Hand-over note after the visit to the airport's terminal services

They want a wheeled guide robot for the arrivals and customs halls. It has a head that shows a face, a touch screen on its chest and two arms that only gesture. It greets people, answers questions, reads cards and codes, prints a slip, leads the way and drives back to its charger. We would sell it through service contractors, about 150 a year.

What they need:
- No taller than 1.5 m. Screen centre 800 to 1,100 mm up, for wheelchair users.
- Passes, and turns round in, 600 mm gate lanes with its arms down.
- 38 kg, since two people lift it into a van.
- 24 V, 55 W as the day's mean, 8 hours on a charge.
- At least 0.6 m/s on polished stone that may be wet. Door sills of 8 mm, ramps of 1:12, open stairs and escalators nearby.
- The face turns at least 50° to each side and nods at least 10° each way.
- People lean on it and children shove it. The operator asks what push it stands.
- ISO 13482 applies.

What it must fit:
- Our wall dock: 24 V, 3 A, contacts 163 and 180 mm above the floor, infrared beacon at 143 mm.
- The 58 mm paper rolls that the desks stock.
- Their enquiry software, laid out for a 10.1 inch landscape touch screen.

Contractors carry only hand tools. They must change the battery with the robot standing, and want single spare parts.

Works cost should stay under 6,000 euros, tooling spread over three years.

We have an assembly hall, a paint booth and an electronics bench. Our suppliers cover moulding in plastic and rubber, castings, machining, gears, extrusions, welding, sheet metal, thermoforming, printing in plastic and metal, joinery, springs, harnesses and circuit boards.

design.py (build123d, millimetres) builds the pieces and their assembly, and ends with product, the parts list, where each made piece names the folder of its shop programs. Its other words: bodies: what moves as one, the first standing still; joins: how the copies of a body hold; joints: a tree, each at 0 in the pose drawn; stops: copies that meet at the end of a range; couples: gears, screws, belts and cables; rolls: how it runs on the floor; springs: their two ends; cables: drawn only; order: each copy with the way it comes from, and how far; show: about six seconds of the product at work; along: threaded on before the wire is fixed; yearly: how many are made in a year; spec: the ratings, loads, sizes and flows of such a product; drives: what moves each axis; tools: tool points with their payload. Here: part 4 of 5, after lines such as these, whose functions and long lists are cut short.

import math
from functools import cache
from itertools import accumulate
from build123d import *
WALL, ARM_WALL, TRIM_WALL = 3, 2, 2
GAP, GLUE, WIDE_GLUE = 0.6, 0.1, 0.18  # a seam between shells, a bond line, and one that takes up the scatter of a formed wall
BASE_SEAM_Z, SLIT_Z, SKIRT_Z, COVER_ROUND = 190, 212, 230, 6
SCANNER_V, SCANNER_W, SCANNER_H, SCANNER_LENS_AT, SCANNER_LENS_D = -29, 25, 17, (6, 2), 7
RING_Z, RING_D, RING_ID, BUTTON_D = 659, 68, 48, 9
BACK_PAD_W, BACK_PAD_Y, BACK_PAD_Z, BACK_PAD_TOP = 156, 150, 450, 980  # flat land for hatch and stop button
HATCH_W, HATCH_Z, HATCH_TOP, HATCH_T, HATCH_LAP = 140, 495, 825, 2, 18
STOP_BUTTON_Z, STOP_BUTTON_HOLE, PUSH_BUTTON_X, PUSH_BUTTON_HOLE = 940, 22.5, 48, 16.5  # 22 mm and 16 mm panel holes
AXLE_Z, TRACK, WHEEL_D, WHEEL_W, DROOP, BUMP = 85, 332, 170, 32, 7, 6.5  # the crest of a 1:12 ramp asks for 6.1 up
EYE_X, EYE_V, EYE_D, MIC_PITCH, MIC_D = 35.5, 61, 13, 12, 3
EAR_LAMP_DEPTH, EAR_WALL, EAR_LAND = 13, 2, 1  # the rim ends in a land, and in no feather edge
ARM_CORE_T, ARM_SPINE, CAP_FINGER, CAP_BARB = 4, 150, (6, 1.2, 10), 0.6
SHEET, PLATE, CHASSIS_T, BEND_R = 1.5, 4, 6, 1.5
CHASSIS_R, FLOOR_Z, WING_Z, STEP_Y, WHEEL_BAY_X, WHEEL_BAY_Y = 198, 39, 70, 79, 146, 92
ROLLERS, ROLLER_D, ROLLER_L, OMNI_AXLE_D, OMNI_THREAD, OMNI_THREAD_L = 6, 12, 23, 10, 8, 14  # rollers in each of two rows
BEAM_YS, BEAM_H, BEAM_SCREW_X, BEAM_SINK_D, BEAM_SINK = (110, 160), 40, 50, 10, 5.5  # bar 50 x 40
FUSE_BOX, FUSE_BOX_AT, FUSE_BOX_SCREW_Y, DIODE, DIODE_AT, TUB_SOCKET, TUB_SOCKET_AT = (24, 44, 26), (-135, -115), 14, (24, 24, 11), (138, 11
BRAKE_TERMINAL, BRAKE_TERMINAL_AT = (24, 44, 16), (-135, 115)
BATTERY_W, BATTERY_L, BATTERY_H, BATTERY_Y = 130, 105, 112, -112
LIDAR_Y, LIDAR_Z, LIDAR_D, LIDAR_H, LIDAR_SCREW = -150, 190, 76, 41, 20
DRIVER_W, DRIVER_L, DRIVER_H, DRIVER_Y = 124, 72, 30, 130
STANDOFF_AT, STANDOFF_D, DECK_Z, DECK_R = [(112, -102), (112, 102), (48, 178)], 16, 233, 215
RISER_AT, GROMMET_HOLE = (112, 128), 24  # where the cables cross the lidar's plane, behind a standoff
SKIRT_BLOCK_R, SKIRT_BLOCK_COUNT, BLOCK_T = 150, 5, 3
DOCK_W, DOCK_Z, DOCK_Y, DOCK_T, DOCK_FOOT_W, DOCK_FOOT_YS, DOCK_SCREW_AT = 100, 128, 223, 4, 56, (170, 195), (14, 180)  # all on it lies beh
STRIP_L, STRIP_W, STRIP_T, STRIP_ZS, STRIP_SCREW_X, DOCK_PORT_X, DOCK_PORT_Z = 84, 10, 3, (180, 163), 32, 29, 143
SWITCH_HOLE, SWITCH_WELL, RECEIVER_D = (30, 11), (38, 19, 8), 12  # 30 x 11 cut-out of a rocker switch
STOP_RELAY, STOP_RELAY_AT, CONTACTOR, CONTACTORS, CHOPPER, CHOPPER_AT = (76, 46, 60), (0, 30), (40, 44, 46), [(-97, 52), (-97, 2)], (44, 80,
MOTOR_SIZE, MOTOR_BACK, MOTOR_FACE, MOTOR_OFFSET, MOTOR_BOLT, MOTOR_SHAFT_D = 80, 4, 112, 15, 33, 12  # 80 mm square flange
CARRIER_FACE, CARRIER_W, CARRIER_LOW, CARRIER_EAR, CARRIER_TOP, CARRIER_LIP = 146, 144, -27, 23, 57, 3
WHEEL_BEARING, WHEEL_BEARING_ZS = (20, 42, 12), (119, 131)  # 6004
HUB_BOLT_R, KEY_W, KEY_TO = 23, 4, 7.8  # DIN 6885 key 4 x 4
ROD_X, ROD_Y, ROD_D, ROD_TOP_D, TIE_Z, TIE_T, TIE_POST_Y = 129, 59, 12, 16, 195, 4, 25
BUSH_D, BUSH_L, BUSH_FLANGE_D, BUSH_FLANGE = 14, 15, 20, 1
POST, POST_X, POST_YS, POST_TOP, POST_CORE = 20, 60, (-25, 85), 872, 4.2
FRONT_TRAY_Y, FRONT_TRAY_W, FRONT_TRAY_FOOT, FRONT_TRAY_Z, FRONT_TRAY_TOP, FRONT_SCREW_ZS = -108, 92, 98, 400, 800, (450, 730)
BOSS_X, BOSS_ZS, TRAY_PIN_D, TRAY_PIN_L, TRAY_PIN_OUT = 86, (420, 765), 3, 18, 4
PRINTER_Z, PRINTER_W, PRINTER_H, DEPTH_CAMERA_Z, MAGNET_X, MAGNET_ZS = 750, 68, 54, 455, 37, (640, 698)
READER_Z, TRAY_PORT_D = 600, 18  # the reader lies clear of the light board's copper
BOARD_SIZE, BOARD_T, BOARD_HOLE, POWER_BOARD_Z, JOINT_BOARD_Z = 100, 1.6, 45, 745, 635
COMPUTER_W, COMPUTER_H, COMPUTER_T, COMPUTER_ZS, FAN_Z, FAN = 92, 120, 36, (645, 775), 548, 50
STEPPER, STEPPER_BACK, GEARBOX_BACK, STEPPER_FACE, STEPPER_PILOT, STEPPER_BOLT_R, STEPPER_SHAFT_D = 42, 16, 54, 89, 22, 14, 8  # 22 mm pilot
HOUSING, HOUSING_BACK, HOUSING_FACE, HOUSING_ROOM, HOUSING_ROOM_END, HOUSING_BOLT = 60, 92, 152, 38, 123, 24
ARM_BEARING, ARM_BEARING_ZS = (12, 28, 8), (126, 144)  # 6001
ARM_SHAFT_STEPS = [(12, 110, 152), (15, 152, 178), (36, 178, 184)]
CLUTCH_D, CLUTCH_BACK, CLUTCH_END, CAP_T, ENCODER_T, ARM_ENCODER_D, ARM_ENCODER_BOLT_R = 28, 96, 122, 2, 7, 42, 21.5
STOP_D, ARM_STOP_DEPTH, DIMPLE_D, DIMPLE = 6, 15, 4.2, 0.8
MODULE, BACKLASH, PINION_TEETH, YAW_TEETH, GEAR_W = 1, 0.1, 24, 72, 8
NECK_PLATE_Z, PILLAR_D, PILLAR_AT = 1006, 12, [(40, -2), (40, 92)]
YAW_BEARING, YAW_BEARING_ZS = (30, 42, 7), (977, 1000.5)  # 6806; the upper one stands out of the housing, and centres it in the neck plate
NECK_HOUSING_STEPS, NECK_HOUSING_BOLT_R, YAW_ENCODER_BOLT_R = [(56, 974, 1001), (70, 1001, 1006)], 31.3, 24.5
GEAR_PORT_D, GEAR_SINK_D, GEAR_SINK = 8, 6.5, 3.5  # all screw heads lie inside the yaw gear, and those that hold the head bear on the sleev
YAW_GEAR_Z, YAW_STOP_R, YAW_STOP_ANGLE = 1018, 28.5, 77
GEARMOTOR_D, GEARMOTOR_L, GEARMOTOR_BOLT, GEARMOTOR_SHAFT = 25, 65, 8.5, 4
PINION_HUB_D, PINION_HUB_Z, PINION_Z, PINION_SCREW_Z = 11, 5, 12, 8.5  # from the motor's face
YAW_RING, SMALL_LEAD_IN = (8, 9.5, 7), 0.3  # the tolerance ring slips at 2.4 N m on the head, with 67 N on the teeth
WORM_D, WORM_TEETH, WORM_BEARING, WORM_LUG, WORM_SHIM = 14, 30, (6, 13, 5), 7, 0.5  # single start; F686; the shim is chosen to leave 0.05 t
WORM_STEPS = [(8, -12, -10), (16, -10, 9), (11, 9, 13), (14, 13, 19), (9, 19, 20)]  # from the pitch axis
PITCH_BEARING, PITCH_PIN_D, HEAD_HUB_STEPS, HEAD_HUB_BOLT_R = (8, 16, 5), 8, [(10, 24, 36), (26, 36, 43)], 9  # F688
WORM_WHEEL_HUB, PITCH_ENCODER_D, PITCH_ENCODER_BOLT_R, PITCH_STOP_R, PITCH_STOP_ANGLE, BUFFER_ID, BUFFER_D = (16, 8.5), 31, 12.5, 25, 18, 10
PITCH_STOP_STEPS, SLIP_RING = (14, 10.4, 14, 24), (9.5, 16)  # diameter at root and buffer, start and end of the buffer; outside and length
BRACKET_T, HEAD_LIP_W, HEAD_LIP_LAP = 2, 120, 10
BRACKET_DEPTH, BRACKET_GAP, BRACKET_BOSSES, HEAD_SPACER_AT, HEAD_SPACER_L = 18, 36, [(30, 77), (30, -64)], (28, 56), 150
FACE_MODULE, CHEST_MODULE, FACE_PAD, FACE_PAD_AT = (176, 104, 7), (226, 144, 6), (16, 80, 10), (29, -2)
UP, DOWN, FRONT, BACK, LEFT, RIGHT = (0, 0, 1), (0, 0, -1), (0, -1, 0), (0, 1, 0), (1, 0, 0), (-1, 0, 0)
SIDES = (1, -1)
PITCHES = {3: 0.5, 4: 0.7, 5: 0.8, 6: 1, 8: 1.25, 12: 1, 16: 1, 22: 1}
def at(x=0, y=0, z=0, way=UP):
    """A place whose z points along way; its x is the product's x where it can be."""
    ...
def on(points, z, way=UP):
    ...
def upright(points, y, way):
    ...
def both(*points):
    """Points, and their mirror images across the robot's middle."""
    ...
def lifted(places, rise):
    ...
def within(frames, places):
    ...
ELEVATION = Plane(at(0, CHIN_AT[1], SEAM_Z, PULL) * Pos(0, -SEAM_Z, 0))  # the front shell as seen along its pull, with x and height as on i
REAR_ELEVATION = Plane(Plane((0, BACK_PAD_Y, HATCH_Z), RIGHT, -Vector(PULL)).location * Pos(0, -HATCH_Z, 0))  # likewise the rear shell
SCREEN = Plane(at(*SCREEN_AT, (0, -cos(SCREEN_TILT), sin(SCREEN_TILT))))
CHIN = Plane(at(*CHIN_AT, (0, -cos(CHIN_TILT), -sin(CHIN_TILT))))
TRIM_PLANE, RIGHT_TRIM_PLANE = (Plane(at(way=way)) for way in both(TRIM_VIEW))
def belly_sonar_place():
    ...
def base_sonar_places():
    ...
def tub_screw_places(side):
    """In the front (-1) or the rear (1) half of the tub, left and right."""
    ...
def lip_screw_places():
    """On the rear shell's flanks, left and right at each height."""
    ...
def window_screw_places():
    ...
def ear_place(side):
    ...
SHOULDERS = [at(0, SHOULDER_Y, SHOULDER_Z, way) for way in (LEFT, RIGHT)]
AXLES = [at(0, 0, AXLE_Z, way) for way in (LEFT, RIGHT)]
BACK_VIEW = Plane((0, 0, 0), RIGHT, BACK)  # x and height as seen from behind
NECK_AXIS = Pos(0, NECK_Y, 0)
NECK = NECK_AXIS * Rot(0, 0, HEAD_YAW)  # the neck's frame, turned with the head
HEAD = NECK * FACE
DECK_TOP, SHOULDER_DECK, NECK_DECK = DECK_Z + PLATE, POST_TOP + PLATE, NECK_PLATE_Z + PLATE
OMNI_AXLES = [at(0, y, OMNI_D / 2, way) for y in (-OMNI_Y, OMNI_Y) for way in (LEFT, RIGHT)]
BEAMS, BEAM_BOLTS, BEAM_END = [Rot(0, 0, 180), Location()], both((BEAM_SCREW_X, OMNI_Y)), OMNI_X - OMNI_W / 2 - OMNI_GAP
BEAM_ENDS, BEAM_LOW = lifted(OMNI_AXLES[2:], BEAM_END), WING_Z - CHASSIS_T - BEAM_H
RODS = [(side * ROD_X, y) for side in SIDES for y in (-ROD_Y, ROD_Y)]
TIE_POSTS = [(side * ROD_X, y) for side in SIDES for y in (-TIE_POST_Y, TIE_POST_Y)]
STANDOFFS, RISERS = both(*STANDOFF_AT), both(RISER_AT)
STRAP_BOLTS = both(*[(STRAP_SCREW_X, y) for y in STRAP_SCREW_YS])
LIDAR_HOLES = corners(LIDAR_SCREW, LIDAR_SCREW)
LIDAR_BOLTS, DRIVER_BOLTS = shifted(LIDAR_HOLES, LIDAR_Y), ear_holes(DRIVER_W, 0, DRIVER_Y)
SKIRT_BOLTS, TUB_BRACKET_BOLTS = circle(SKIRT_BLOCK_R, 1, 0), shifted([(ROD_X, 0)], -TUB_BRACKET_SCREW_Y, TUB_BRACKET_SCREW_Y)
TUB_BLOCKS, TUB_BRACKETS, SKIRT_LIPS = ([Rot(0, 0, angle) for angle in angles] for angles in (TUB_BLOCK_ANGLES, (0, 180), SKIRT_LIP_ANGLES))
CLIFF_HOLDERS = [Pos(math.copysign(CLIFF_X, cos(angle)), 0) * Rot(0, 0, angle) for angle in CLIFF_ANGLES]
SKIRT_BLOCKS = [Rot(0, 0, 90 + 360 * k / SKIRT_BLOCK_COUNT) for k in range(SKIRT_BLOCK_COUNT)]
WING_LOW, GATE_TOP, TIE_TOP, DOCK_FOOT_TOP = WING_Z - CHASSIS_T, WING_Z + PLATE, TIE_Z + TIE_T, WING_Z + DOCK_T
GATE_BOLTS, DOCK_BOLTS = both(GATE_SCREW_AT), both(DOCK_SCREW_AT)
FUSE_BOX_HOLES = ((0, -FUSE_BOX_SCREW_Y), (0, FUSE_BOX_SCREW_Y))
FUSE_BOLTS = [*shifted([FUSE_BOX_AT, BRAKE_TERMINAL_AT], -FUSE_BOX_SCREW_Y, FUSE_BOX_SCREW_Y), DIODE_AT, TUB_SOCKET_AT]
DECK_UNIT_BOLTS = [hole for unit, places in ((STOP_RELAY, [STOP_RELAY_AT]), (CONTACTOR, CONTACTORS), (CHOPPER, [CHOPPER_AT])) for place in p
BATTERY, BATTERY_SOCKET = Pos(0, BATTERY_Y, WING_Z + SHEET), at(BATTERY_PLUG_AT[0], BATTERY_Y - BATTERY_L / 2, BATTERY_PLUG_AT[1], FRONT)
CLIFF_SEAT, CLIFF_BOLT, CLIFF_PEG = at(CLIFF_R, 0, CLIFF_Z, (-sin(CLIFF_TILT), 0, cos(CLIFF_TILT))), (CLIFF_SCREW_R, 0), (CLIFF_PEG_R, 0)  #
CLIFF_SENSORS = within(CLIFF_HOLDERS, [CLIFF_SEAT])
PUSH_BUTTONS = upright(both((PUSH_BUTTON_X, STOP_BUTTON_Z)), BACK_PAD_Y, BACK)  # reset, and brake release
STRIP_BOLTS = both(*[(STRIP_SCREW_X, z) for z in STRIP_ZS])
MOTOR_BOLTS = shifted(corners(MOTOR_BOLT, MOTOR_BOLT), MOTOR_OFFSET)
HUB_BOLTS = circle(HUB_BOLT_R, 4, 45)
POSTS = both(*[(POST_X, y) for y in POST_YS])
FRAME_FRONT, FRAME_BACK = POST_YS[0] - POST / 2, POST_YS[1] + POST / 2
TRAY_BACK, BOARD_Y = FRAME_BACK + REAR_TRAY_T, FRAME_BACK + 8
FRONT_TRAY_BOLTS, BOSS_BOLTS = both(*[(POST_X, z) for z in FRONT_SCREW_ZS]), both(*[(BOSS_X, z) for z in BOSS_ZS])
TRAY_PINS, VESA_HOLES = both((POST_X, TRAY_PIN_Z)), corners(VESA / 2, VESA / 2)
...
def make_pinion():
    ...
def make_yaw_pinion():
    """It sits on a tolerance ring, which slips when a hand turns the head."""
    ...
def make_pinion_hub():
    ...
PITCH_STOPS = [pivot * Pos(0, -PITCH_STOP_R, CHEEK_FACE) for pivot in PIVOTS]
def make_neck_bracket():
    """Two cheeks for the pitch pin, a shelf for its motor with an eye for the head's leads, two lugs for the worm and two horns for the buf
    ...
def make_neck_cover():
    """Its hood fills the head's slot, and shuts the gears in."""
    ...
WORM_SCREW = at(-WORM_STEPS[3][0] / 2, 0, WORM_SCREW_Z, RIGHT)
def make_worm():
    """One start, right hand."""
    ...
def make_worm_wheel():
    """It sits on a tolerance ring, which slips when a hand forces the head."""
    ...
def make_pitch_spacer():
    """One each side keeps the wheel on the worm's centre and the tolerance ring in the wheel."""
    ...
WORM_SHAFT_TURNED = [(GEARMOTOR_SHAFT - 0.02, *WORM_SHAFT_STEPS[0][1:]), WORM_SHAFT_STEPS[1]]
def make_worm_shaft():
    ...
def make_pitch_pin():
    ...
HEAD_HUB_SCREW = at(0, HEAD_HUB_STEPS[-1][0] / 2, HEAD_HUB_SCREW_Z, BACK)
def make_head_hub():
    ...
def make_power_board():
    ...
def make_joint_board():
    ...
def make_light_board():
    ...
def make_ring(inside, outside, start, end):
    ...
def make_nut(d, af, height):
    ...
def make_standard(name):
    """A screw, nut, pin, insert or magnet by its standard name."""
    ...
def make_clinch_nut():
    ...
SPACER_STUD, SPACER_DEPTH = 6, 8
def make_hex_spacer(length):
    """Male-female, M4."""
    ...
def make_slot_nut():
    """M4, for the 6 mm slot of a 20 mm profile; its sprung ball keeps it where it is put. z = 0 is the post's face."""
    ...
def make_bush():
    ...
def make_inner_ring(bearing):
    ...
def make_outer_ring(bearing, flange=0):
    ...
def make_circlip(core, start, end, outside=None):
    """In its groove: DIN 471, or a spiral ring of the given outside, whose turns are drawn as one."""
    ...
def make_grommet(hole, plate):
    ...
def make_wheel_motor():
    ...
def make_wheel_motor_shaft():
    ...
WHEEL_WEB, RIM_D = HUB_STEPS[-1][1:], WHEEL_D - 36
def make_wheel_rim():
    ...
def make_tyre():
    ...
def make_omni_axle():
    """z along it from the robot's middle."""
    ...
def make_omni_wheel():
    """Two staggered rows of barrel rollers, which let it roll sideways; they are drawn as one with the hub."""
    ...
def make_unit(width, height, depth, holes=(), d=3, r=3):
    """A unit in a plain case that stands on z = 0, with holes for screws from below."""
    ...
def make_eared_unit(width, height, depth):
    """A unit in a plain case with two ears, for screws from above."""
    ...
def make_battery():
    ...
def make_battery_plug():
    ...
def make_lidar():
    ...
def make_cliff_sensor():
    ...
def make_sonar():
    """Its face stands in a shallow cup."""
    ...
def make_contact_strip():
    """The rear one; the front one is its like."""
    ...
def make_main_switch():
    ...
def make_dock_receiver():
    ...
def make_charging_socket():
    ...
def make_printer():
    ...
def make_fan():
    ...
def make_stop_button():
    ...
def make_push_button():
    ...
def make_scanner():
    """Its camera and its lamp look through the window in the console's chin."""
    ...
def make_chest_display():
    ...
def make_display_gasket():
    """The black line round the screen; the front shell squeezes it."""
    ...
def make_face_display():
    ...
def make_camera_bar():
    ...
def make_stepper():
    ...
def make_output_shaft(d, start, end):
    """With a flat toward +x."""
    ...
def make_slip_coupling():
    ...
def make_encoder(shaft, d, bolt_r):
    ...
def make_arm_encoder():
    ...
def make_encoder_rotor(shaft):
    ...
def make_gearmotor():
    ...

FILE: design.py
# ---------------------------------------------------------------- where the copies stand
def hub_screws(place, radius, length):
    """A set screw in the hole at place, with its tip on a shaft or flat at that radius."""
    return place * Pos(0, 0, radius + length - math.hypot(place.position.X, place.position.Y))


NECK_PIVOTS = within([NECK], PIVOTS)
PINIONS = [YAW_PINION, PITCH_PINION, WORM_PINION]
LAMPS = [RING_LAMP, *[HEAD * ear_place(side) * Pos(0, 0, -EAR_LAMP_DEPTH) for side in SIDES]]
WHEEL_BEARINGS, ARM_BEARINGS = within(AXLES, [at(z=z) for z in WHEEL_BEARING_ZS]), within(SHOULDERS, [at(z=z) for z in ARM_BEARING_ZS])
YAW_BEARINGS, PITCH_BEARINGS = [NECK_AXIS * at(z=z) for z in YAW_BEARING_ZS], lifted(NECK_PIVOTS, CHEEK_FACE + 1 - PITCH_BEARING[2])
WORM_BEARINGS = lifted([NECK * at(0, WORM_Y, z, way) for z, way in zip(WORM_LUG_ZS, (UP, DOWN))], 1 - WORM_BEARING[2])
BUSHES = [at(x, y, z, way) for x, y in RODS for z, way in ((EAR_TOP, UP), (EAR_LOW, DOWN))]
POST_PLACES = [Pos(x, y) * Rot(0, 0, 180 * (y < 0)) for x, y in POSTS]
ARM_ENCODERS, YAW_ENCODER, PITCH_ENCODER = lifted(SHOULDERS, HOUSING_FACE + CAP_T), NECK_AXIS * at(z=NECK_HOUSING_STEPS[0][1], way=DOWN), NECK_PIVOTS[0] * Pos(0, 0, CHEEK_FACE)
SLOT_NUTS = upright(FRONT_TRAY_BOLTS, FRAME_FRONT, FRONT) + upright(SHELL_BOLTS + HATCH_BOLTS, FRAME_BACK, BACK) + DISPLAY_BOLTS
BACK_SPACERS, BACK_SPACER_L = upright(SHELL_BOLTS + HATCH_BOLTS, TRAY_BACK, BACK), BACK_PAD_Y - WALL - TRAY_BACK
COVER_SPACERS, COVER_SPACER_L = on(TIE_POSTS, TIE_TOP), SLIT_Z - WALL - TIE_TOP
BOARDS = [BACK_VIEW.location * Pos(0, z, BOARD_Y) for z in (POWER_BOARD_Z, JOINT_BOARD_Z)]
BEZEL_BACK, CHIN_BACK = FACE_LEVEL - 5 - GLUE, -WALL - GLUE
SPEAKERS, SPEAKER = [CHIN.location * Pos(x, v, CHIN_BACK) * Rot(180, 0, 0) for x, v in both((56, -26))], (50, 24, 12)
SCANNER, SCANNER_SIZE = CHIN.location * Pos(0, SCANNER_V, CHIN_BACK) * Rot(180, 0, 0), (34, 24, 22)
STOP_BUTTON, SWITCH = at(0, BACK_PAD_Y, STOP_BUTTON_Z, BACK), at(-DOCK_PORT_X, DOCK_Y - SWITCH_WELL[2], DOCK_PORT_Z, BACK)
SOCKET, RECEIVER = upright([(DOCK_PORT_X, DOCK_PORT_Z), (0, DOCK_PORT_Z)], DOCK_Y, BACK)
TUB_SCREWS = [place for pair in zip(tub_screw_places(-1), tub_screw_places(1)) for place in pair]
FLAT_R = {d: d / 2 - FLAT - 0.01 for d in (GEARMOTOR_SHAFT, STEPPER_SHAFT_D)}

STANDARD = {
    "Rod screw, thread lock": ("ISO7380 M6x12", on(RODS, FLOOR_Z - CHASSIS_T, DOWN) + on(RODS, TIE_TOP)),
    "Standoff screw, thread lock": ("ISO7380 M6x16", on(STANDOFFS, WING_LOW, DOWN) + on(STANDOFFS, DECK_TOP)),
    "Beam screw, thread lock": ("ISO4762 M5x40", within(BEAMS, on(BEAM_BOLTS, BEAM_LOW + BEAM_SINK, DOWN))),
    "Motor screw, thread lock": ("ISO4762 M5x40", within(AXLES, on(MOTOR_BOLTS, CARRIER_FACE - 6))),
    "Key screw, thread lock": ("ISO4026 M4x5", within(AXLES, [hub_screws(KEY_SCREW, KEY_TO - 0.3, 5)])),
    "Wheel screw, thread lock": ("ISO7380 M5x12", within(AXLES, on(HUB_BOLTS, WHEEL_WEB[1]))),
    "Strap screw": ("ISO7380 M4x8", on(STRAP_BOLTS, WING_Z + 2 * SHEET)),
    "Lidar screw": ("ISO7380 M3x6", on(LIDAR_BOLTS, LIDAR_Z - SHEET, DOWN)),
    "Driver screw": ("ISO7380 M4x8", on(DRIVER_BOLTS, WING_Z + PLATE)),
    "Tub bracket screw": ("ISO7380 M4x8", within(TUB_BRACKETS, on(TUB_BRACKET_BOLTS, TIE_TOP + PLATE))),
    "Tub insert": ("INSERT M3x6", lifted(TUB_SCREWS, -WALL - GLUE)),
    "Tub screw": ("ISO10642 M3x10", TUB_SCREWS),
    "Gate screw": ("ISO7380 M4x10", on(GATE_BOLTS, GATE_TOP)),
    "Dock screw": ("ISO7380 M4x10", on(DOCK_BOLTS, DOCK_FOOT_TOP)),
    "Fuse screw": ("ISO7380 M4x12", on(FUSE_BOLTS, WING_LOW, DOWN)),
    "Deck unit screw": ("ISO7380 M4x10", on(DECK_UNIT_BOLTS, DECK_TOP + PLATE)),
    "Holder screw": ("ISO7380 M4x8", within(CLIFF_HOLDERS, on([CLIFF_BOLT], DECK_TOP + PLATE))),
    "Cover screw": ("ISO7380 M4x8", on(TIE_POSTS, SLIT_Z)),
    "Strip screw": ("ISO10642 M3x12", upright(STRIP_BOLTS, DOCK_Y + STRIP_T, BACK)),
    "Strip nut": ("ISO4032 M3", upright(STRIP_BOLTS, DOCK_Y - DOCK_T, FRONT)),
    "Socket nut": ("ISO4035 M8x1", [at(DOCK_PORT_X, DOCK_Y - DOCK_T, DOCK_PORT_Z, FRONT)]),
    "Post screw": ("ISO7380 M5x16", on(POSTS, DECK_Z, DOWN) + on(POSTS, SHOULDER_DECK)),
    "Skirt screw": ("ISO7380 M4x8", within(SKIRT_BLOCKS, on(SKIRT_BOLTS, DECK_TOP + BLOCK_T))),
    "Tray pin": ("ISO2338 3x18", within(POST_PLACES, lifted([POST_PIN], TRAY_PIN_OUT - TRAY_PIN_L))),
    "Tray screw": ("ISO7380 M4x6", upright(FRONT_TRAY_BOLTS, FRAME_FRONT - SHEET, FRONT)),
    "Display screw": ("ISO7380 M4x8", within([SCREEN.location], on(VESA_HOLES, DISPLAY_SEAT - SHEET, DOWN))),
    "Display bracket screw": ("ISO7380 M4x6", lifted(DISPLAY_BOLTS, SHEET)),
    "Window insert": ("INSERT M4x6", lifted(window_screw_places(), -WALL - GLUE)),
    "Window screw": ("ISO7380 M4x10", window_screw_places()),
    "Lip insert": ("INSERT M4x6", lifted(lip_screw_places(), -WALL - WIDE_GLUE)),
    "Lip screw": ("ISO7380 M4x10", lip_screw_places()),
    "Unit screw": ("ISO7380 M3x6", upright(PRINTER_BOLTS + READER_BOLTS + DEPTH_CAMERA_BOLTS, FRONT_TRAY_Y + SHEET, BACK)),
    "Computer screw": ("ISO7380 M3x8", upright(COMPUTER_BOLTS, TRAY_BACK, BACK)),
    "Fan screw": ("TAPPING 2.9x9.5", upright(FAN_BOLTS, TRAY_BACK, BACK)),
    "Board standoff": ("STANDOFF M3x8", upright(BOARD_BOLTS, FRAME_BACK, BACK)),
    "Board screw": ("ISO7380 M3x6", upright(BOARD_BOLTS, BOARD_Y + BOARD_T, BACK)),
    "Boss insert": ("INSERT M4x6", upright(BOSS_BOLTS, FRAME_FRONT - SHEET, BACK)),
    "Boss screw": ("ISO7380 M4x8", upright(BOSS_BOLTS, FRAME_FRONT, BACK)),
    "Shell screw": ("ISO7380 M4x10", upright(SHELL_BOLTS, BACK_PAD_Y, BACK)),
    "Hatch screw": ("ISO7380 M4x12", upright(HATCH_BOLTS, BACK_PAD_Y + HATCH_T, BACK)),
    "Magnet": ("MAGNET 8x3", upright(MAGNETS, FRONT_TRAY_Y, FRONT)),
    "Lamp screw": ("TAPPING 2.2x6.5", within(LAMPS, on(LAMP_BOLTS, 0, DOWN))),
    "Stepper screw": ("ISO4762 M3x8", within(SHOULDERS, on(STEPPER_BOLTS, HOUSING_BACK))),
    "Motor plate screw": ("ISO4762 M4x10", within(SHOULDERS, on(HOUSING_BOLTS, STEPPER_FACE, DOWN))),
    "Housing screw": ("ISO4762 M4x12", on(housing_feet(), POST_TOP, DOWN)),
    "Coupling screw, thread lock": ("ISO4026 M4x8", within(SHOULDERS, [hub_screws(place, r, 8) for place, r in zip(CLUTCH_KEY_WAYS, (FLAT_R[STEPPER_SHAFT_D], ARM_BEARING[0] / 2 - DIMPLE))])),
    "Arm encoder screw": ("ISO7380 M3x16", within(ARM_ENCODERS, on(ARM_ENCODER_BOLTS, ENCODER_T))),
    "Arm stop post": ("ISO8734 6x32", within(SHOULDERS, on(ARM_STOPS, HOUSING_FACE - ARM_STOP_DEPTH))),
    "Arm stop pin": ("ISO8734 6x32", within(ARM_SHAFTS, lifted([ARM_STOP_PIN], 1 - ARM_SHAFT_STEPS[1][0]))),
    "Arm screw, thread lock": ("ISO4762 M4x10", within(ARM_SHAFTS, on(ARM_BOLTS, ARM_SEAT + ARM_CORE_T))),
    "Pillar screw": ("ISO7380 M5x12", on(PILLARS, POST_TOP, DOWN) + on(PILLARS, NECK_DECK)),

    "Neck housing screw": ("ISO4762 M3x10", within([NECK_AXIS], on(NECK_HOUSING_BOLTS, NECK_HOUSING_STEPS[1][1], DOWN))),
    "Yaw encoder screw": ("ISO4762 M3x12", within([YAW_ENCODER], on(YAW_ENCODER_BOLTS, ENCODER_T))),
    "Yaw stop post": ("ISO2338 6x10", within([NECK_AXIS], on(YAW_STOPS, NECK_PLATE_Z))),
    "Yaw stop pin": ("ISO2338 6x26", within([NECK], on([YAW_STOP_PIN], NECK_COVER_Z, DOWN))),
    "Gearmotor screw": ("ISO4762 M3x8", within([YAW_MOTOR, PITCH_MOTOR], on(GEARMOTOR_BOLTS, PLATE))),
    "Pinion screw, thread lock": ("ISO4026 M3x4", [place * hub_screws(PINION_SCREW, r, 4) for place, r in zip(PINIONS, (FLAT_R[GEARMOTOR_SHAFT], FLAT_R[GEARMOTOR_SHAFT], WORM_SHAFT_TURNED[0][0] / 2))]),
    "Sleeve insert": ("INSERT M4x6", within([NECK], on(SLEEVE_BOLTS, NECK_BASE_Z, DOWN))),
    "Sleeve screw, thread lock": ("ISO4762 M4x12", within([NECK], on(SLEEVE_BOLTS, SLEEVE_FLANGE_Z, DOWN))),
    "Gear screw, thread lock": ("ISO4762 M3x10", within([NECK], on(GEAR_BOLTS, YAW_GEAR_Z + GEAR_SINK, DOWN))),
    "Worm screw, thread lock": ("ISO4026 M3x4", [WORM * hub_screws(WORM_SCREW, WORM_SHAFT_TURNED[1][0] / 2, 4)]),
    "Head hub screw, thread lock": ("ISO4026 M4x8", within(NECK_PIVOTS, [hub_screws(HEAD_HUB_SCREW, PITCH_PIN_D / 2 - FLAT, 8)])),
    "Pitch encoder screw": ("TAPPING 2.9x13", within([PITCH_ENCODER], on(PITCH_ENCODER_BOLTS, ENCODER_T))),
    "Collar insert": ("INSERT M3x6", on(COLLAR_LEGS, NECK_DECK, DOWN)),
    "Collar screw": ("ISO4762 M3x10", on(COLLAR_LEGS, NECK_PLATE_Z, DOWN)),
    "Neck cover screw": ("TAPPING 2.9x9.5", within([NECK], on(NECK_COVER_BOLTS, NECK_COVER_Z + 3))),
    "Bracket screw, thread lock": ("ISO7380 M3x8", within(NECK_PIVOTS, on(HEAD_HUB_BOLTS, HEAD_HUB_FACE + BRACKET_T))),
    "Bezel insert": ("INSERT M3x6", within([HEAD], on(FACE_BOLTS, -BRACKET_DEPTH, DOWN))),
    "Bezel screw": ("ISO7380 M3x8", within([HEAD], on(FACE_BOLTS, -BRACKET_DEPTH - BRACKET_T, DOWN))),
    "Head screw": ("ISO7380 M4x10", within([HEAD], on(HEAD_SPACERS, HEAD_SPACER_END - 4, DOWN))),
}


def standard(name):
    size, places = STANDARD[name]
    return [place * make_standard(size) for place in places]


if __name__ == "__main__":
    assembly = Compound(children=[
        Location() * make_chassis(),  # Chassis-1
        *[place * make_axle_beam() for place in BEAMS],  # Axle beam
        *[place * make_omni_axle() for place in OMNI_AXLES],  # Omni axle
        *[place * make_omni_wheel() for place in OMNI_AXLES],  # Omni wheel
        *[place * make_guide_rod() for place in on(RODS, 0)],  # Guide rod
        *[place * make_ring(ROD_D, BUSH_FLANGE_D, 0, EAR_LOW - BUSH_FLANGE - DROOP - FLOOR_Z) for place in on(RODS, FLOOR_Z)],  # Droop buffer
        *[place * make_spring() for place in on(RODS, SPRING_Z)],  # Spring
        *[Pos(side * ROD_X, 0, TIE_Z) * make_tie_plate() for side in SIDES],  # Tie plate
        *[place * make_wheel_carrier() for place in AXLES],  # Wheel carrier
        *[place * make_bush() for place in BUSHES],  # Bush
        *[place * make_wheel_hub() for place in AXLES],  # Wheel hub
        *[place * make_wheel_spacer() for place in AXLES],  # Wheel spacer
        *[place * make_outer_ring(WHEEL_BEARING) for place in WHEEL_BEARINGS],  # Wheel bearing
        *[place * make_inner_ring(WHEEL_BEARING) for place in WHEEL_BEARINGS],  # Wheel bearing ring
        *[place * make_circlip(*HUB_GROOVE) for place in AXLES],  # Hub circlip
        *[place * make_wheel_motor() for place in AXLES],  # Wheel motor
        *[place * make_wheel_motor_shaft() for place in AXLES],  # Wheel motor shaft
        *[place * make_wheel_rim() for place in AXLES],  # Wheel rim
        *[place * make_tyre() for place in AXLES],  # Tyre
        Location() * make_battery_tray(),  # Battery tray-1
        BATTERY * make_battery(),  # Battery-1
        BATTERY_SOCKET * make_battery_plug(),  # Battery plug-1
        at(0, BATTERY_Y, LIDAR_Z - SHEET, DOWN) * make_unit(BATTERY_W - 20, 24, 7),  # Battery pad-1
        Location() * make_battery_gate(),  # Battery gate-1
        Pos(*FUSE_BOX_AT, WING_Z) * make_unit(*FUSE_BOX, FUSE_BOX_HOLES, 4),  # Fuse box-1
        Pos(*BRAKE_TERMINAL_AT, WING_Z) * make_unit(*BRAKE_TERMINAL, FUSE_BOX_HOLES, 4),  # Brake terminal-1
        Pos(*TUB_SOCKET_AT, WING_Z) * make_unit(*TUB_SOCKET, ((0, 0),), 4),  # Tub socket-1
        Pos(*DIODE_AT, WING_Z) * make_unit(*DIODE, ((0, 0),), 4),  # Charge diode-1
        Location() * make_battery_strap(),  # Battery strap-1
        Pos(0, LIDAR_Y, LIDAR_Z) * make_lidar(),  # Lidar-1
        Pos(0, DRIVER_Y, WING_Z) * make_eared_unit(DRIVER_W, DRIVER_L, DRIVER_H),  # Wheel driver-1
        *[place * make_sensor_holder() for place in CLIFF_HOLDERS],  # Sensor holder
        *[place * make_cliff_sensor() for place in CLIFF_SENSORS],  # Floor sensor
        *[place * make_nut(12, 17, 4) for place in lifted(CLIFF_SENSORS, -CLIFF_GRIP - 4)],  # Floor sensor nut
        *[place * make_deck_standoff() for place in on(STANDOFFS, 0)],  # Deck standoff
        Location() * make_front_tub(),  # Front tub-1
        Location() * make_rear_tub(),  # Rear tub-1
        *[place * make_tub_bracket() for place in TUB_BRACKETS],  # Tub bracket
        *[place * make_tub_block() for place in TUB_BLOCKS],  # Tub block
        *[Rot(0, 0, angle) * make_contact_strip() for angle in (180, 0)],  # Contact strip
        *[place * make_sonar() for place in [*base_sonar_places(), belly_sonar_place()]],  # Sonar
        Location() * make_dock_panel(),  # Dock panel-1
        *[at(0, DOCK_Y, z, BACK) * make_charging_strip() for z in STRIP_ZS],  # Charging strip
        SWITCH * make_main_switch(),  # Main switch-1
        SOCKET * make_charging_socket(),  # Charging socket-1
        RECEIVER * make_dock_receiver(),  # Dock receiver-1
        *[place * make_hex_spacer(COVER_SPACER_L) for place in COVER_SPACERS],  # Cover spacer
        Location() * make_base_cover(),  # Base cover-1
        Location() * make_lidar_mask(),  # Lidar mask-1
        Location() * make_deck(),  # Deck-1
        Pos(*STOP_RELAY_AT, DECK_TOP) * make_eared_unit(*STOP_RELAY),  # Safety relay-1
        *[place * make_eared_unit(*CONTACTOR) for place in on(CONTACTORS, DECK_TOP)],  # Contactor
        Pos(*CHOPPER_AT, DECK_TOP) * make_eared_unit(*CHOPPER),  # Brake chopper-1
        *[place * make_grommet(GROMMET_HOLE, PLATE) for place in on(RISERS, DECK_TOP) + on([SHOULDER_PLATE_PORT], SHOULDER_DECK)],  # Grommet
        Location() * make_skirt(),  # Skirt-1
        *[place * make_skirt_block() for place in SKIRT_BLOCKS],  # Skirt block
        *[place * make_skirt_lip() for place in SKIRT_LIPS],  # Skirt lip
        *[place * make_frame_post() for place in POST_PLACES],  # Frame post
        *[place * make_slot_nut() for place in SLOT_NUTS],  # Slot nut
        Location() * make_front_tray(),  # Front tray-1
        *[place * make_grommet(TRAY_PORT_D, SHEET) for place in upright(FRONT_TRAY_PORTS, FRONT_TRAY_Y, FRONT)],  # Tray grommet
        at(0, FRONT_TRAY_Y, PRINTER_Z, FRONT) * make_printer(),  # Printer-1
        at(0, FRONT_TRAY_Y, READER_Z, FRONT) * make_unit(58, 40, 16, READER_HOLES),  # Card reader-1
        at(0, FRONT_TRAY_Y, DEPTH_CAMERA_Z, FRONT) * make_unit(30, 90, 25, DEPTH_CAMERA_HOLES, r=12),  # Depth camera-1
        BACK_VIEW.offset(FRAME_BACK).location * make_rear_tray(),  # Rear tray-1
        *[at(0, FRAME_BACK, z, FRONT) * make_unit(COMPUTER_W, COMPUTER_H, COMPUTER_T, COMPUTER_HOLES) for z in COMPUTER_ZS],  # Computer
        at(0, FRAME_BACK, FAN_Z, FRONT) * make_fan(),  # Fan-1
        BOARDS[0] * make_power_board(),  # Power board-1
        BOARDS[1] * make_joint_board(),  # Joint board-1
        *[place * make_hex_spacer(BACK_SPACER_L) for place in BACK_SPACERS],  # Back spacer
        Location() * make_shoulder_plate(),  # Shoulder plate-1
        *[place * make_shoulder_housing() for place in SHOULDERS],  # Shoulder housing
        *[place * make_motor_plate() for place in SHOULDERS],  # Motor plate
        *[place * make_stepper() for place in SHOULDERS],  # Shoulder motor
        *[place * Rot(0, 0, 90) * make_output_shaft(STEPPER_SHAFT_D, STEPPER_FACE - 11.9, CLUTCH_BACK + 12) for place in SHOULDERS],  # Shoulder motor shaft
        *[place * make_slip_coupling() for place in SHOULDERS],  # Slip coupling
        *[place * make_shoulder_shaft() for place in ARM_SHAFTS],  # Shoulder shaft
        *[place * make_outer_ring(ARM_BEARING) for place in ARM_BEARINGS],  # Shoulder bearing
        *[place * make_inner_ring(ARM_BEARING) for place in ARM_BEARINGS],  # Shoulder bearing ring
        *[place * make_shoulder_spacer() for place in SHOULDERS],  # Shoulder spacer
        *[place * make_circlip(*ARM_GROOVE) for place in SHOULDERS],  # Shoulder circlip
        *[place * make_bearing_cap() for place in SHOULDERS],  # Bearing cap
        *[place * make_arm_encoder() for place in ARM_ENCODERS],  # Shoulder encoder
        *[place * make_encoder_rotor(ARM_SHAFT_STEPS[1][0]) for place in ARM_ENCODERS],  # Shoulder encoder ring
        *[place * make_arm_core() for place in SHOULDERS],  # Arm core
        *[place * make_arm_inner() for place in SHOULDERS],  # Inner arm shell
        *[place * make_arm_outer() for place in SHOULDERS],  # Outer arm shell
        *[place * make_arm_cap() for place in SHOULDERS],  # Arm cap
        SHOULDERS[0] * make_left_insert(),  # Left arm pad-1
        SHOULDERS[1] * make_right_insert(),  # Right arm pad-1
        *[place * make_neck_pillar() for place in on(PILLARS, 0)],  # Neck pillar
        NECK_AXIS * make_neck_plate(),  # Neck plate-1
        NECK_AXIS * make_neck_housing(),  # Neck housing-1
        NECK_AXIS * make_neck_spacer(),  # Neck spacer-1
        *[place * make_outer_ring(YAW_BEARING) for place in YAW_BEARINGS],  # Yaw bearing
        *[place * make_inner_ring(YAW_BEARING) for place in YAW_BEARINGS],  # Yaw bearing ring
        NECK * make_neck_sleeve(),  # Neck sleeve-1
        NECK * make_circlip(*SLEEVE_GROOVE, SPIRAL_RING_D),  # Sleeve circlip-1
        NECK * make_yaw_gear(),  # Yaw gear-1
        YAW_ENCODER * make_encoder(YAW_BEARING[0], NECK_HOUSING_STEPS[0][0], YAW_ENCODER_BOLT_R),  # Yaw encoder-1
        YAW_ENCODER * make_encoder_rotor(YAW_BEARING[0]),  # Yaw encoder ring-1
        YAW_MOTOR * make_gearmotor(),  # Yaw motor-1
        YAW_PINION * make_output_shaft(GEARMOTOR_SHAFT, -8, PINION_Z + GEAR_W),  # Yaw motor shaft-1
        PITCH_MOTOR * make_gearmotor(),  # Pitch motor-1
        PITCH_PINION * make_output_shaft(GEARMOTOR_SHAFT, -8, PINION_Z + GEAR_W),  # Pitch motor shaft-1
        YAW_PINION * make_pinion_hub(),  # Pinion hub-1
        YAW_PINION * Pos(0, 0, PINION_Z + (GEAR_W - YAW_RING[2]) / 2) * make_ring(YAW_RING[0] - 0.03, YAW_RING[1] + 0.03, 0, YAW_RING[2]),  # Yaw tolerance ring-1
        YAW_PINION * make_yaw_pinion(),  # Yaw pinion-1
        *[place * make_pinion() for place in PINIONS[1:]],  # Pinion
        NECK * make_neck_bracket(),  # Neck bracket-1
        *[place * make_outer_ring(WORM_BEARING, 1) for place in WORM_BEARINGS],  # Worm bearing
        *[place * make_inner_ring(WORM_BEARING) for place in WORM_BEARINGS],  # Worm bearing ring
        WORM_SHAFT * make_worm_shaft(),  # Worm shaft-1
        WORM * make_worm(),  # Worm-1
        WORM * Pos(0, 0, WORM_STEPS[-1][2]) * make_ring(WORM_BEARING[0] + 0.1, WORM_STEPS[0][0], 0, WORM_SHIM),  # Worm shim-1
        NECK_PIVOTS[0] * make_worm_wheel(),  # Worm wheel-1
        *[place * make_pitch_spacer() for place in NECK_PIVOTS],  # Pitch spacer
        *[place * make_outer_ring(PITCH_BEARING, 1) for place in PITCH_BEARINGS],  # Pitch bearing
        *[place * make_inner_ring(PITCH_BEARING) for place in PITCH_BEARINGS],  # Pitch bearing ring
        NECK_PIVOTS[0] * make_ring(PITCH_PIN_D - 0.03, SLIP_RING[0] + 0.03, -SLIP_RING[1] / 2, SLIP_RING[1] / 2),  # Tolerance ring-1
        NECK_PIVOTS[0] * make_pitch_pin(),  # Pitch pin-1
        PITCH_ENCODER * make_encoder(HEAD_HUB_STEPS[0][0], PITCH_ENCODER_D, PITCH_ENCODER_BOLT_R),  # Pitch encoder-1
        PITCH_ENCODER * make_encoder_rotor(HEAD_HUB_STEPS[0][0]),  # Pitch encoder ring-1
        *[place * make_head_hub() for place in NECK_PIVOTS],  # Head hub
        *[NECK * place * make_ring(BUFFER_ID, BUFFER_D, *PITCH_STOP_STEPS[2:]) for place in PITCH_STOPS],  # Pitch buffer
        NECK * make_neck_cover(),  # Neck cover-1
        ELEVATION.location * make_front_shell(),  # Front shell-1
        Location() * make_left_lower_boss(),  # Left lower boss-1
        Location() * make_right_lower_boss(),  # Right lower boss-1
        Location() * make_left_upper_boss(),  # Left upper boss-1
        Location() * make_right_upper_boss(),  # Right upper boss-1
        Location() * make_left_flank_lip(),  # Left flank lip-1
        Location() * make_right_flank_lip(),  # Right flank lip-1
        Location() * make_left_shoulder_lip(),  # Left shoulder lip-1
        Location() * make_right_shoulder_lip(),  # Right shoulder lip-1
        TRIM_PLANE.location * make_left_trim(),  # Left trim-1
        RIGHT_TRIM_PLANE.location * make_right_trim(),  # Right trim-1
        ELEVATION.location * make_depth_window(),  # Depth window-1
        Location() * make_window_frame(),  # Window frame-1
        SCANNER * make_scanner(),  # Scanner-1
        *[place * make_unit(*SPEAKER, r=10) for place in SPEAKERS],  # Speaker
        SCREEN.location * make_display_bracket(),  # Display bracket-1
        SCREEN.location * make_chest_display(),  # Chest display-1
        SCREEN.location * make_display_gasket(),  # Display gasket-1
        Location() * make_microphone_cover(),  # Microphone cover-1
        Location() * make_slot_panel(),  # Slot panel-1
        Location() * make_light_ring(),  # Light ring-1
        RING_LAMP * make_ring(0, BUTTON_D, BOARD_T + 3, 12),  # Ring button-1
        *[place * make_light_board() for place in LAMPS],  # Light board
        REAR_ELEVATION.location * make_rear_shell(),  # Rear shell-1
        STOP_BUTTON * make_stop_button(),  # Stop button-1
        STOP_BUTTON * Pos(0, 0, -WALL - 4) * make_nut(22, 27, 4),  # Stop button nut-1
        *[place * make_push_button() for place in PUSH_BUTTONS],  # Push button
        *[place * make_nut(16, 19, 3) for place in lifted(PUSH_BUTTONS, -WALL - 3)],  # Push button nut
        BACK_VIEW.offset(BACK_PAD_Y).location * make_hatch(),  # Hatch-1
        Location() * make_collar(),  # Collar-1
        HEAD * make_left_head_bracket(),  # Left head bracket-1
        HEAD * make_right_head_bracket(),  # Right head bracket-1
        *[HEAD * place * make_clinch_nut() for place in on(HEAD_SPACERS, -BRACKET_DEPTH)],  # Clinch nut
        *[HEAD * place * make_hex_spacer(HEAD_SPACER_L) for place in on(HEAD_SPACERS, -BRACKET_DEPTH - BRACKET_T, DOWN)],  # Head spacer
        HEAD * make_head_front(),  # Front head shell-1
        HEAD * make_face_bezel(),  # Face bezel-1
        HEAD * make_face_lens(),  # Face lens-1
        HEAD * Pos(0, 0, BEZEL_BACK) * make_face_display(),  # Face display-1
        *[HEAD * place * make_unit(*FACE_PAD) for place in on(both(FACE_PAD_AT), BEZEL_BACK - FACE_MODULE[2], DOWN)],  # Face pad
        HEAD * Pos(0, EYE_V, BEZEL_BACK) * make_camera_bar(),  # Camera bar-1
        HEAD * make_head_lip(),  # Head lip-1
        HEAD * make_head_rear(),  # Rear head shell-1
        HEAD * make_head_anchor(),  # Head anchor-1
        HEAD * make_left_ear(),  # Left ear-1
        HEAD * make_right_ear(),  # Right ear-1
        *[copy for copy in standard("Rod screw, thread lock")],  # Rod screw, thread lock
        *[copy for copy in standard("Standoff screw, thread lock")],  # Standoff screw, thread lock
        *[copy for copy in standard("Beam screw, thread lock")],  # Beam screw, thread lock

        *[copy for copy in standard("Motor screw, thread lock")],  # Motor screw, thread lock
        *[copy for copy in standard("Key screw, thread lock")],  # Key screw, thread lock
        *[copy for copy in standard("Wheel screw, thread lock")],  # Wheel screw, thread lock
        *[copy for copy in standard("Strap screw")],  # Strap screw
        *[copy for copy in standard("Lidar screw")],  # Lidar screw
        *[copy for copy in standard("Driver screw")],  # Driver screw
        *[copy for copy in standard("Tub screw")],  # Tub screw
        *[copy for copy in standard("Gate screw")],  # Gate screw
        *[copy for copy in standard("Fuse screw")],  # Fuse screw
        *[copy for copy in standard("Cover screw")],  # Cover screw
        *[copy for copy in standard("Strip screw")],  # Strip screw
        *[copy for copy in standard("Strip nut")],  # Strip nut
        *[copy for copy in standard("Socket nut")],  # Socket nut
        *[copy for copy in standard("Post screw")],  # Post screw
        *[copy for copy in standard("Skirt screw")],  # Skirt screw
        *[copy for copy in standard("Tray screw")],  # Tray screw
        *[copy for copy in standard("Unit screw")],  # Unit screw
        *[copy for copy in standard("Computer screw")],  # Computer screw
        *[copy for copy in standard("Fan screw")],  # Fan screw
        *[copy for copy in standard("Board standoff")],  # Board standoff
        *[copy for copy in standard("Board screw")],  # Board screw
        *[copy for copy in standard("Boss insert")],  # Boss insert
        *[copy for copy in standard("Boss screw")],  # Boss screw
        *[copy for copy in standard("Shell screw")],  # Shell screw
        *[copy for copy in standard("Hatch screw")],  # Hatch screw
        *[copy for copy in standard("Magnet")],  # Magnet
        *[copy for copy in standard("Lamp screw")],  # Lamp screw
        *[copy for copy in standard("Stepper screw")],  # Stepper screw
        *[copy for copy in standard("Motor plate screw")],  # Motor plate screw
        *[copy for copy in standard("Housing screw")],  # Housing screw
        *[copy for copy in standard("Coupling screw, thread lock")],  # Coupling screw, thread lock
        *[copy for copy in standard("Arm encoder screw")],  # Arm encoder screw
        *[copy for copy in standard("Arm stop post")],  # Arm stop post
        *[copy for copy in standard("Arm stop pin")],  # Arm stop pin
        *[copy for copy in standard("Arm screw, thread lock")],  # Arm screw, thread lock
        *[copy for copy in standard("Pillar screw")],  # Pillar screw
        *[copy for copy in standard("Neck housing screw")],  # Neck housing screw
        *[copy for copy in standard("Yaw encoder screw")],  # Yaw encoder screw
        *[copy for copy in standard("Yaw stop post")],  # Yaw stop post
        *[copy for copy in standard("Yaw stop pin")],  # Yaw stop pin
        *[copy for copy in standard("Gearmotor screw")],  # Gearmotor screw
        *[copy for copy in standard("Pinion screw, thread lock")],  # Pinion screw, thread lock
        *[copy for copy in standard("Sleeve insert")],  # Sleeve insert
        *[copy for copy in standard("Sleeve screw, thread lock")],  # Sleeve screw, thread lock
        *[copy for copy in standard("Gear screw, thread lock")],  # Gear screw, thread lock
        *[copy for copy in standard("Worm screw, thread lock")],  # Worm screw, thread lock
        *[copy for copy in standard("Head hub screw, thread lock")],  # Head hub screw, thread lock
        *[copy for copy in standard("Pitch encoder screw")],  # Pitch encoder screw
        *[copy for copy in standard("Collar insert")],  # Collar insert
        *[copy for copy in standard("Collar screw")],  # Collar screw
        *[copy for copy in standard("Neck cover screw")],  # Neck cover screw
        *[copy for copy in standard("Bracket screw, thread lock")],  # Bracket screw, thread lock
        *[copy for copy in standard("Bezel insert")],  # Bezel insert
        *[copy for copy in standard("Bezel screw")],  # Bezel screw
        *[copy for copy in standard("Head screw")],  # Head screw
        *[copy for copy in standard("Tub bracket screw")],  # Tub bracket screw
        *[copy for copy in standard("Tub insert")],  # Tub insert
        *[copy for copy in standard("Dock screw")],  # Dock screw
        *[copy for copy in standard("Deck unit screw")],  # Deck unit screw
        *[copy for copy in standard("Holder screw")],  # Holder screw
        *[copy for copy in standard("Tray pin")],  # Tray pin
        *[copy for copy in standard("Display screw")],  # Display screw
        *[copy for copy in standard("Display bracket screw")],  # Display bracket screw
        *[copy for copy in standard("Window insert")],  # Window insert
        *[copy for copy in standard("Window screw")],  # Window screw
        *[copy for copy in standard("Lip insert")],  # Lip insert
        *[copy for copy in standard("Lip screw")],  # Lip screw
    ])


# ---------------------------------------------------------------- the product
def listed(vector):
    return [round(v, 4) + 0.0 for v in vector]


def spot(place, x=0, y=0, z=0):
    return listed((place * Pos(x, y, z)).position)


def way_of(place, way=UP):
    return listed(Plane(place).from_local_coords(way) - place.position)


def copies(name, *numbers):
    return [f"{name}-{n}" for n in numbers or range(1, len(STANDARD[name][1]) + 1)]


def share(k, *names, each=1):
    """The k-th lot of copies of these pieces, counted from 0; a standard part comes in two lots."""
    return [f"{name}-{k * count + n + 1}" for name in names for count in [len(STANDARD[name][1]) // 2 if name in STANDARD else each] for n in range(count)]


def thread(places, d, depth, male=False, **more):
    return [{"male": male, "d": d, "pitch": PITCHES.get(d, 1), "from": spot(place), "to": spot(place, z=-depth), **more} for place in places]


def bought(what, material, finish, **grams):
    """One bought unit: its pieces, with their grams."""
    return {name.replace("_", " "): {"bought": what, "material": material, "finish": finish, "grams": mass} for name, mass in grams.items()}


WHITE, DARK, GOLD, NYLON = "#f2f0ec paint", "black plastic", "#c99a1c paint", "#e4e2dc plastic"
ALU, ALU_SHEET, STEEL, C45 = "aluminium 6061-T6", "aluminium 5052-H32", "mild steel S235", "steel C45"
MADE = [
    ("ABS", WHITE, ["Front tub", "Rear tub", "Base cover", "Skirt", "Front shell", "Rear shell", "Hatch", "Front head shell", "Rear head shell", "Inner arm shell", "Outer arm shell", "Neck cover"]),
    ("ABS", GOLD, ["Left trim", "Right trim"]),
    ("acrylic", DARK, ["Lidar mask", "Depth window", "Face lens"]),
    ("PA12", WHITE, ["Slot panel", "Collar", "Microphone cover"]),
    ("PA12", "black paint", ["Arm cap"]),
    ("PA12", GOLD, ["Face bezel"]),
    ("PA12", "#2f8fff plastic", ["Light ring"]),
    ("PA12", "#c9c2f0 plastic", ["Left ear", "Right ear"]),
    ("PA12", "#a9a9ad paint", ["Arm core"]),
    ("PA12", DARK, ["Left arm pad", "Right arm pad", "Dock panel", "Window frame", "Sensor holder"]),
    ("PA12", NYLON, ["Tub block", "Skirt block", "Left lower boss", "Right lower boss", "Left upper boss", "Right upper boss", "Head lip", "Head anchor", "Neck bracket",
                    "Tub bracket", "Skirt lip", "Left flank lip", "Right flank lip", "Left shoulder lip", "Right shoulder lip"]),
    (STEEL, "zinc steel", ["Chassis", "Battery tray", "Battery gate", "Battery strap", "Tie plate", "Front tray", "Display bracket"]),
    (STEEL, "black paint", ["Axle beam"]),
    (C45, "blackened steel", ["Guide rod", "Wheel hub", "Shoulder shaft", "Worm", "Pinion", "Yaw pinion", "Pinion hub", "Pitch spacer"]),
    ("hardened shaft steel", "steel", ["Worm shaft", "Pitch pin"]),
    ("spring steel", "steel", ["Spring"]),
    (ALU, "aluminium", ["Wheel carrier", "Wheel spacer", "Deck standoff", "Deck", "Shoulder plate", "Shoulder housing", "Motor plate", "Bearing cap", "Shoulder spacer", "Neck pillar", "Neck plate",
                        "Neck housing", "Neck spacer", "Neck sleeve", "Head hub"]),
    ("aluminium 6063-T6", "aluminium", ["Frame post"]),
    (ALU_SHEET, "aluminium", ["Rear tray", "Left head bracket", "Right head bracket"]),
    ("brass C260", "nickel silver", ["Charging strip"]),  # nickel plated
    ("phosphor bronze", "bronze", ["Worm wheel"]),
    ("acetal (POM)", "white plastic", ["Yaw gear"]),
    ("FR4", "green plastic", ["Power board", "Joint board", "Light board"]),
]
PIECES = {
    **{name: {"folder": name.lower().replace(" ", "_"), "material": material, "finish": finish} for material, finish, names in MADE for name in names},
    **{name: {"bought": size} for name, (size, _) in STANDARD.items()},
    **{name: {"bought": size} for size, names in {"BEARING 6004": ("Wheel bearing", "Wheel bearing ring"), "BEARING 6001": ("Shoulder bearing", "Shoulder bearing ring"),
                                                   "JACK 5.5x2.1": ("Charging socket",), "CLINCH M4": ("Clinch nut",)}.items() for name in names},
    **bought("ball bearing 6806-2RS, 30 x 42 x 7", "steel", "steel", Yaw_bearing=16, Yaw_bearing_ring=9),
    **bought("flanged ball bearing F688ZZ, 8 x 16 x 5", "steel", "steel", Pitch_bearing=3, Pitch_bearing_ring=1.4),
    **bought("flanged ball bearing F686ZZ, 6 x 13 x 5", "steel", "steel", Worm_bearing=2, Worm_bearing_ring=1),
    **bought("flanged plain bush 12 x 14 x 15, PTFE lined", "bronze", "bronze", Bush=6),
    **bought("circlip DIN 471 20", "spring steel", "blackened steel", Hub_circlip=1.3),
    **bought("circlip DIN 471 12", "spring steel", "blackened steel", Shoulder_circlip=0.5),
    **bought("spiral retaining ring for a 30 mm shaft, no lugs", "spring steel", "blackened steel", Sleeve_circlip=3.3),
    **bought("rubber sleeve 12 x 20 x 11", "rubber NBR", "black rubber", Droop_buffer=2.7),
    **bought("rubber sleeve 10 x 14 x 10", "rubber NBR", "black rubber", Pitch_buffer=0.9),
    **bought("hardened dowel ISO 8734, 6 m6 x 32", "bearing steel 100Cr6", "steel", Arm_stop_post=7),
    **bought("hardened dowel ISO 8734, 6 m6 x 32", "bearing steel 100Cr6", "steel", Arm_stop_pin=7),
    **bought("tolerance ring 8 x 9.5 x 16, slips at 4 N m", "spring steel", "steel", Tolerance_ring=0.8),  # its waves are drawn as a plain sleeve
    **bought("tolerance ring 8 x 9.5 x 7, slips at 0.8 N m", "spring steel", "steel", Yaw_tolerance_ring=0.3),
    **bought("shim 6 x 8, chosen from 0.1 to 1 mm", "spring steel", "steel", Worm_shim=0.1),
    **bought("grommet for an 18 mm hole in 1.5 mm sheet", "rubber EPDM", "black rubber", Tray_grommet=0.9),
    **bought("blade fuse box, three ways, 20 A, 5 A and 1 A", "PA6", DARK, Fuse_box=32),
    **bought("terminal block, eight ways, with two blocking diodes 100 V 3 A and a varistor", "PA6", DARK, Brake_terminal=22),
    **bought("keyed latching battery plug, two poles of 30 A and two for CAN", "PA6", "#e0c010 plastic", Battery_plug=16),
    **bought("double blocking diode 100 V 2 x 25 A, common cathode", "aluminium", DARK, Charge_diode=16),
    **bought("rocker switch 30 x 11, 32 V DC 25 A", "PA6", DARK, Main_switch=12),
    **bought("keyed socket with its plug, six ways, 30 V 3 A", "PA6", DARK, Tub_socket=8),
    **bought("infrared dock receiver 12 mm, 5 V 0.1 W", "PC", DARK, Dock_receiver=4),
    **bought("safety relay 24 V 2.5 W, for a supply of 17 to 30 V, two channels, three safety contacts, monitored reset and contactor feedback", "PA6", "#e0c010 plastic", Safety_relay=160),
    **bought("DC contactor 48 V 40 A, makes 400 A, mirror contact, coil 18 to 32 V 2 W", "PA6-GF30", DARK, Contactor=150),
    **bought("brake chopper 32 V 8 A with its resistor", "aluminium", "aluminium", Brake_chopper=170),
    **bought("push button 16 mm, momentary, 30 V 2 A", "stainless steel 304", "steel", Push_button=14),
    **bought("thin nut M12 x 1", "brass", "brass", Floor_sensor_nut=4),
    **bought("ring nut M16 x 1", "brass", "brass", Push_button_nut=2),
    **bought("self-adhesive foam frame 226 x 144 x 2", "foam", "black rubber", Display_gasket=1),
    **bought("self-adhesive foam pad 80 x 16 x 10", "foam", "black rubber", Face_pad=1.5),
    **bought("grommet for a 24 mm hole in 4 mm plate", "rubber EPDM", "black rubber", Grommet=1.7),
    **bought("self-adhesive foam pad 110 x 24 x 7", "foam", "black rubber", Battery_pad=2),
    **bought("slot nut M4 with a sprung ball, for a 6 mm slot", "steel", "zinc steel", Slot_nut=2),
    **bought("hexagon spacer M4 x 10, male-female", "brass", "brass", Cover_spacer=3.5),
    **bought("hexagon spacer M4 x 50, male-female", "brass", "brass", Back_spacer=17),
    **bought("hexagon spacer M4 x 150, male-female", "aluminium", "aluminium", Head_spacer=17),
    **bought("double omni wheel 75 x 26, polyurethane rollers, ball bearings, M8 axle with locking patch, 30 kg", "steel", "blackened steel", Omni_axle=30),
    **bought("double omni wheel 75 x 26, polyurethane rollers, ball bearings, M8 axle with locking patch, 30 kg", "PA6-GF30", "black rubber", Omni_wheel=140),
    **bought("drive wheel 170 x 32 with rubber tyre", "aluminium", "aluminium", Wheel_rim=320),
    **bought("drive wheel 170 x 32 with rubber tyre", "rubber", "black rubber", Tyre=290),
    **bought("brushless gear motor 24 V 60 W, 36:1, with Hall sensors, encoder and a spring-applied brake of 0.1 N m with hand release", "aluminium", "dark grey paint", Wheel_motor=1620, Wheel_motor_shaft=50),
    **bought("stepper motor 42 mm, 24 V supply, 1.2 A, with 14:1 planetary gearbox", "steel", "dark grey paint", Shoulder_motor=480, Shoulder_motor_shaft=12),
    **bought("gear motor 25 mm, 24 V 4 W, 100:1, 60 rpm", "steel", "steel", Yaw_motor=100, Yaw_motor_shaft=2.5),
    **bought("gear motor 25 mm, 24 V 6 W, 34:1, 200 rpm", "steel", "steel", Pitch_motor=100, Pitch_motor_shaft=2.5),
    **bought("slip coupling 8 / 12 mm, set to 2.5 N m", "steel", "steel", Slip_coupling=75),
    **bought("absolute magnetic ring encoder, 15 mm bore, 5 V 0.1 W", "PA6-GF30", DARK, Shoulder_encoder=16, Shoulder_encoder_ring=6),
    **bought("absolute magnetic ring encoder, 30 mm bore, 5 V 0.1 W", "PA6-GF30", DARK, Yaw_encoder=18, Yaw_encoder_ring=10),
    **bought("absolute magnetic ring encoder, 10 mm bore, 5 V 0.1 W", "PA6-GF30", DARK, Pitch_encoder=7, Pitch_encoder_ring=4),
    **bought("lithium-ion battery 24 V 20 Ah with protection board, thermistor, charge switch and gauge on CAN", "ABS", "#2456a8 plastic", Battery=3100),
    **bought("two-channel brushless motor driver 24 V, 2 x 8 A, CAN, with brake outputs and six monitored stop inputs", "aluminium", "black paint", Wheel_driver=300),
    **bought("lidar 360 degrees, 5 V 2 W", "PC", DARK, Lidar=190),
    **bought("time-of-flight floor sensor M12, range 1.3 m, 5 V 0.1 W", "PBT-GF30", DARK, Floor_sensor=10),
    **bought("ultrasonic sensor 22 mm, 5 V 0.1 W, single-wire bus, with two spring clips for a 3 mm wall", "ABS", WHITE, Sonar=10),
    **bought("bumper contact strip 18 x 8, self-adhesive, with 8k2 end resistor", "rubber EPDM", "black rubber", Contact_strip=80),
    **bought("fanless computer 12 V 10 W", "aluminium", "black paint", Computer=450),
    **bought("fan 50 mm, 12 V 1 W", "PBT-GF30", DARK, Fan=18),
    **bought("thermal ticket printer 58 mm, 12 V 15 W", "ABS", DARK, Printer=220),
    **bought("card reader 13.56 MHz, 5 V 0.5 W, USB", "ABS", DARK, Card_reader=22),
    **bought("depth camera 5 V 2 W, USB", "aluminium", "black paint", Depth_camera=75),
    **bought("code scanner 5 V 1 W, USB", "ABS", DARK, Scanner=20),
    **bought("speaker 4 ohm 3 W in its box", "ABS", DARK, Speaker=22),
    **bought("open-frame touch display 10.1 inch, 12 V 5 W, VESA 75", "glass", "#3f6fe6 plastic", Chest_display=480),
    **bought("display 7 inch, 5 V 2.5 W", "glass", "#dcecff plastic", Face_display=190),
    **bought("stereo camera bar with three microphones, 5 V 1 W, USB", "ABS", "#1c2a55 plastic", Camera_bar=16),
    **bought("touch key 9 mm, 5 V", "stainless steel 304", "steel", Ring_button=3),
    **bought("emergency stop button 22 mm, latching, two break contacts, 24 V 3 A", "PA6", "#c81e1e plastic", Stop_button=40),
    **bought("ring nut M22 x 1", "PA6", DARK, Stop_button_nut=2),
}
THREADS = {
    "Omni axle": thread([at(z=BEAM_END)], OMNI_THREAD, OMNI_THREAD_L, True),
    "Wheel motor": thread(on(MOTOR_BOLTS, MOTOR_FACE), 5, 15),
    "Lidar": thread(on(LIDAR_HOLES, 0, DOWN), 3, 8),
    **{name: thread(on(FUSE_BOX_HOLES, 0, DOWN), 4, 8) for name in ("Fuse box", "Brake terminal")},
    **{name: thread([at(way=DOWN)], 4, 8) for name in ("Charge diode", "Tub socket")},
    "Chest display": thread(on(VESA_HOLES, DISPLAY_SEAT, DOWN), 4, 8),
    "Floor sensor": thread([at()], 12, 12, True),
    "Floor sensor nut": thread([at(z=4)], 12, 4),
    "Computer": thread(on(COMPUTER_HOLES, 0, DOWN), 3, 8),
    "Printer": thread(on(PRINTER_HOLES, 0, DOWN), 3, 6),
    "Card reader": thread(on(READER_HOLES, 0, DOWN), 3, 8),
    "Depth camera": thread(on(DEPTH_CAMERA_HOLES, 0, DOWN), 3, 8),
    "Slot nut": thread([at(z=-0.5)], 4, 4.9),
    **{name: thread([at()], 4, SPACER_STUD, True) + thread([at(z=length)], 4, min(SPACER_DEPTH, length - 2)) for name, length in (("Cover spacer", COVER_SPACER_L), ("Back spacer", BACK_SPACER_L), ("Head spacer", HEAD_SPACER_L))},
    "Shoulder motor": thread(on(STEPPER_BOLTS, STEPPER_FACE), 3, 8),
    "Slip coupling": [one for place, outside, inside in zip(CLUTCH_KEY_WAYS, (CLUTCH_D - 4, CLUTCH_D), (STEPPER_SHAFT_D, ARM_BEARING[0])) for one in thread(lifted([place], (outside - HOUSING) / 2), 4, (outside - inside) / 2)],
    **{name: thread(on(GEARMOTOR_BOLTS, 0), 3, 6) for name in ("Yaw motor", "Pitch motor")},
    "Stop button": thread([at()], 22, 20, True),
    "Stop button nut": thread([at(z=4)], 22, 4),
    "Push button": thread([at()], 16, 14, True),
    "Push button nut": thread([at(z=3)], 16, 3),
}
for name, threads in THREADS.items():
    PIECES[name]["threads"] = threads
for name in ("Hub circlip", "Shoulder circlip", "Sleeve circlip", "Tolerance ring", "Yaw tolerance ring"):
    PIECES[name]["flexible"] = True
PIECES["Window screw"]["finish"] = "blackened steel"

SIDE_NAMES = ("left", "right")
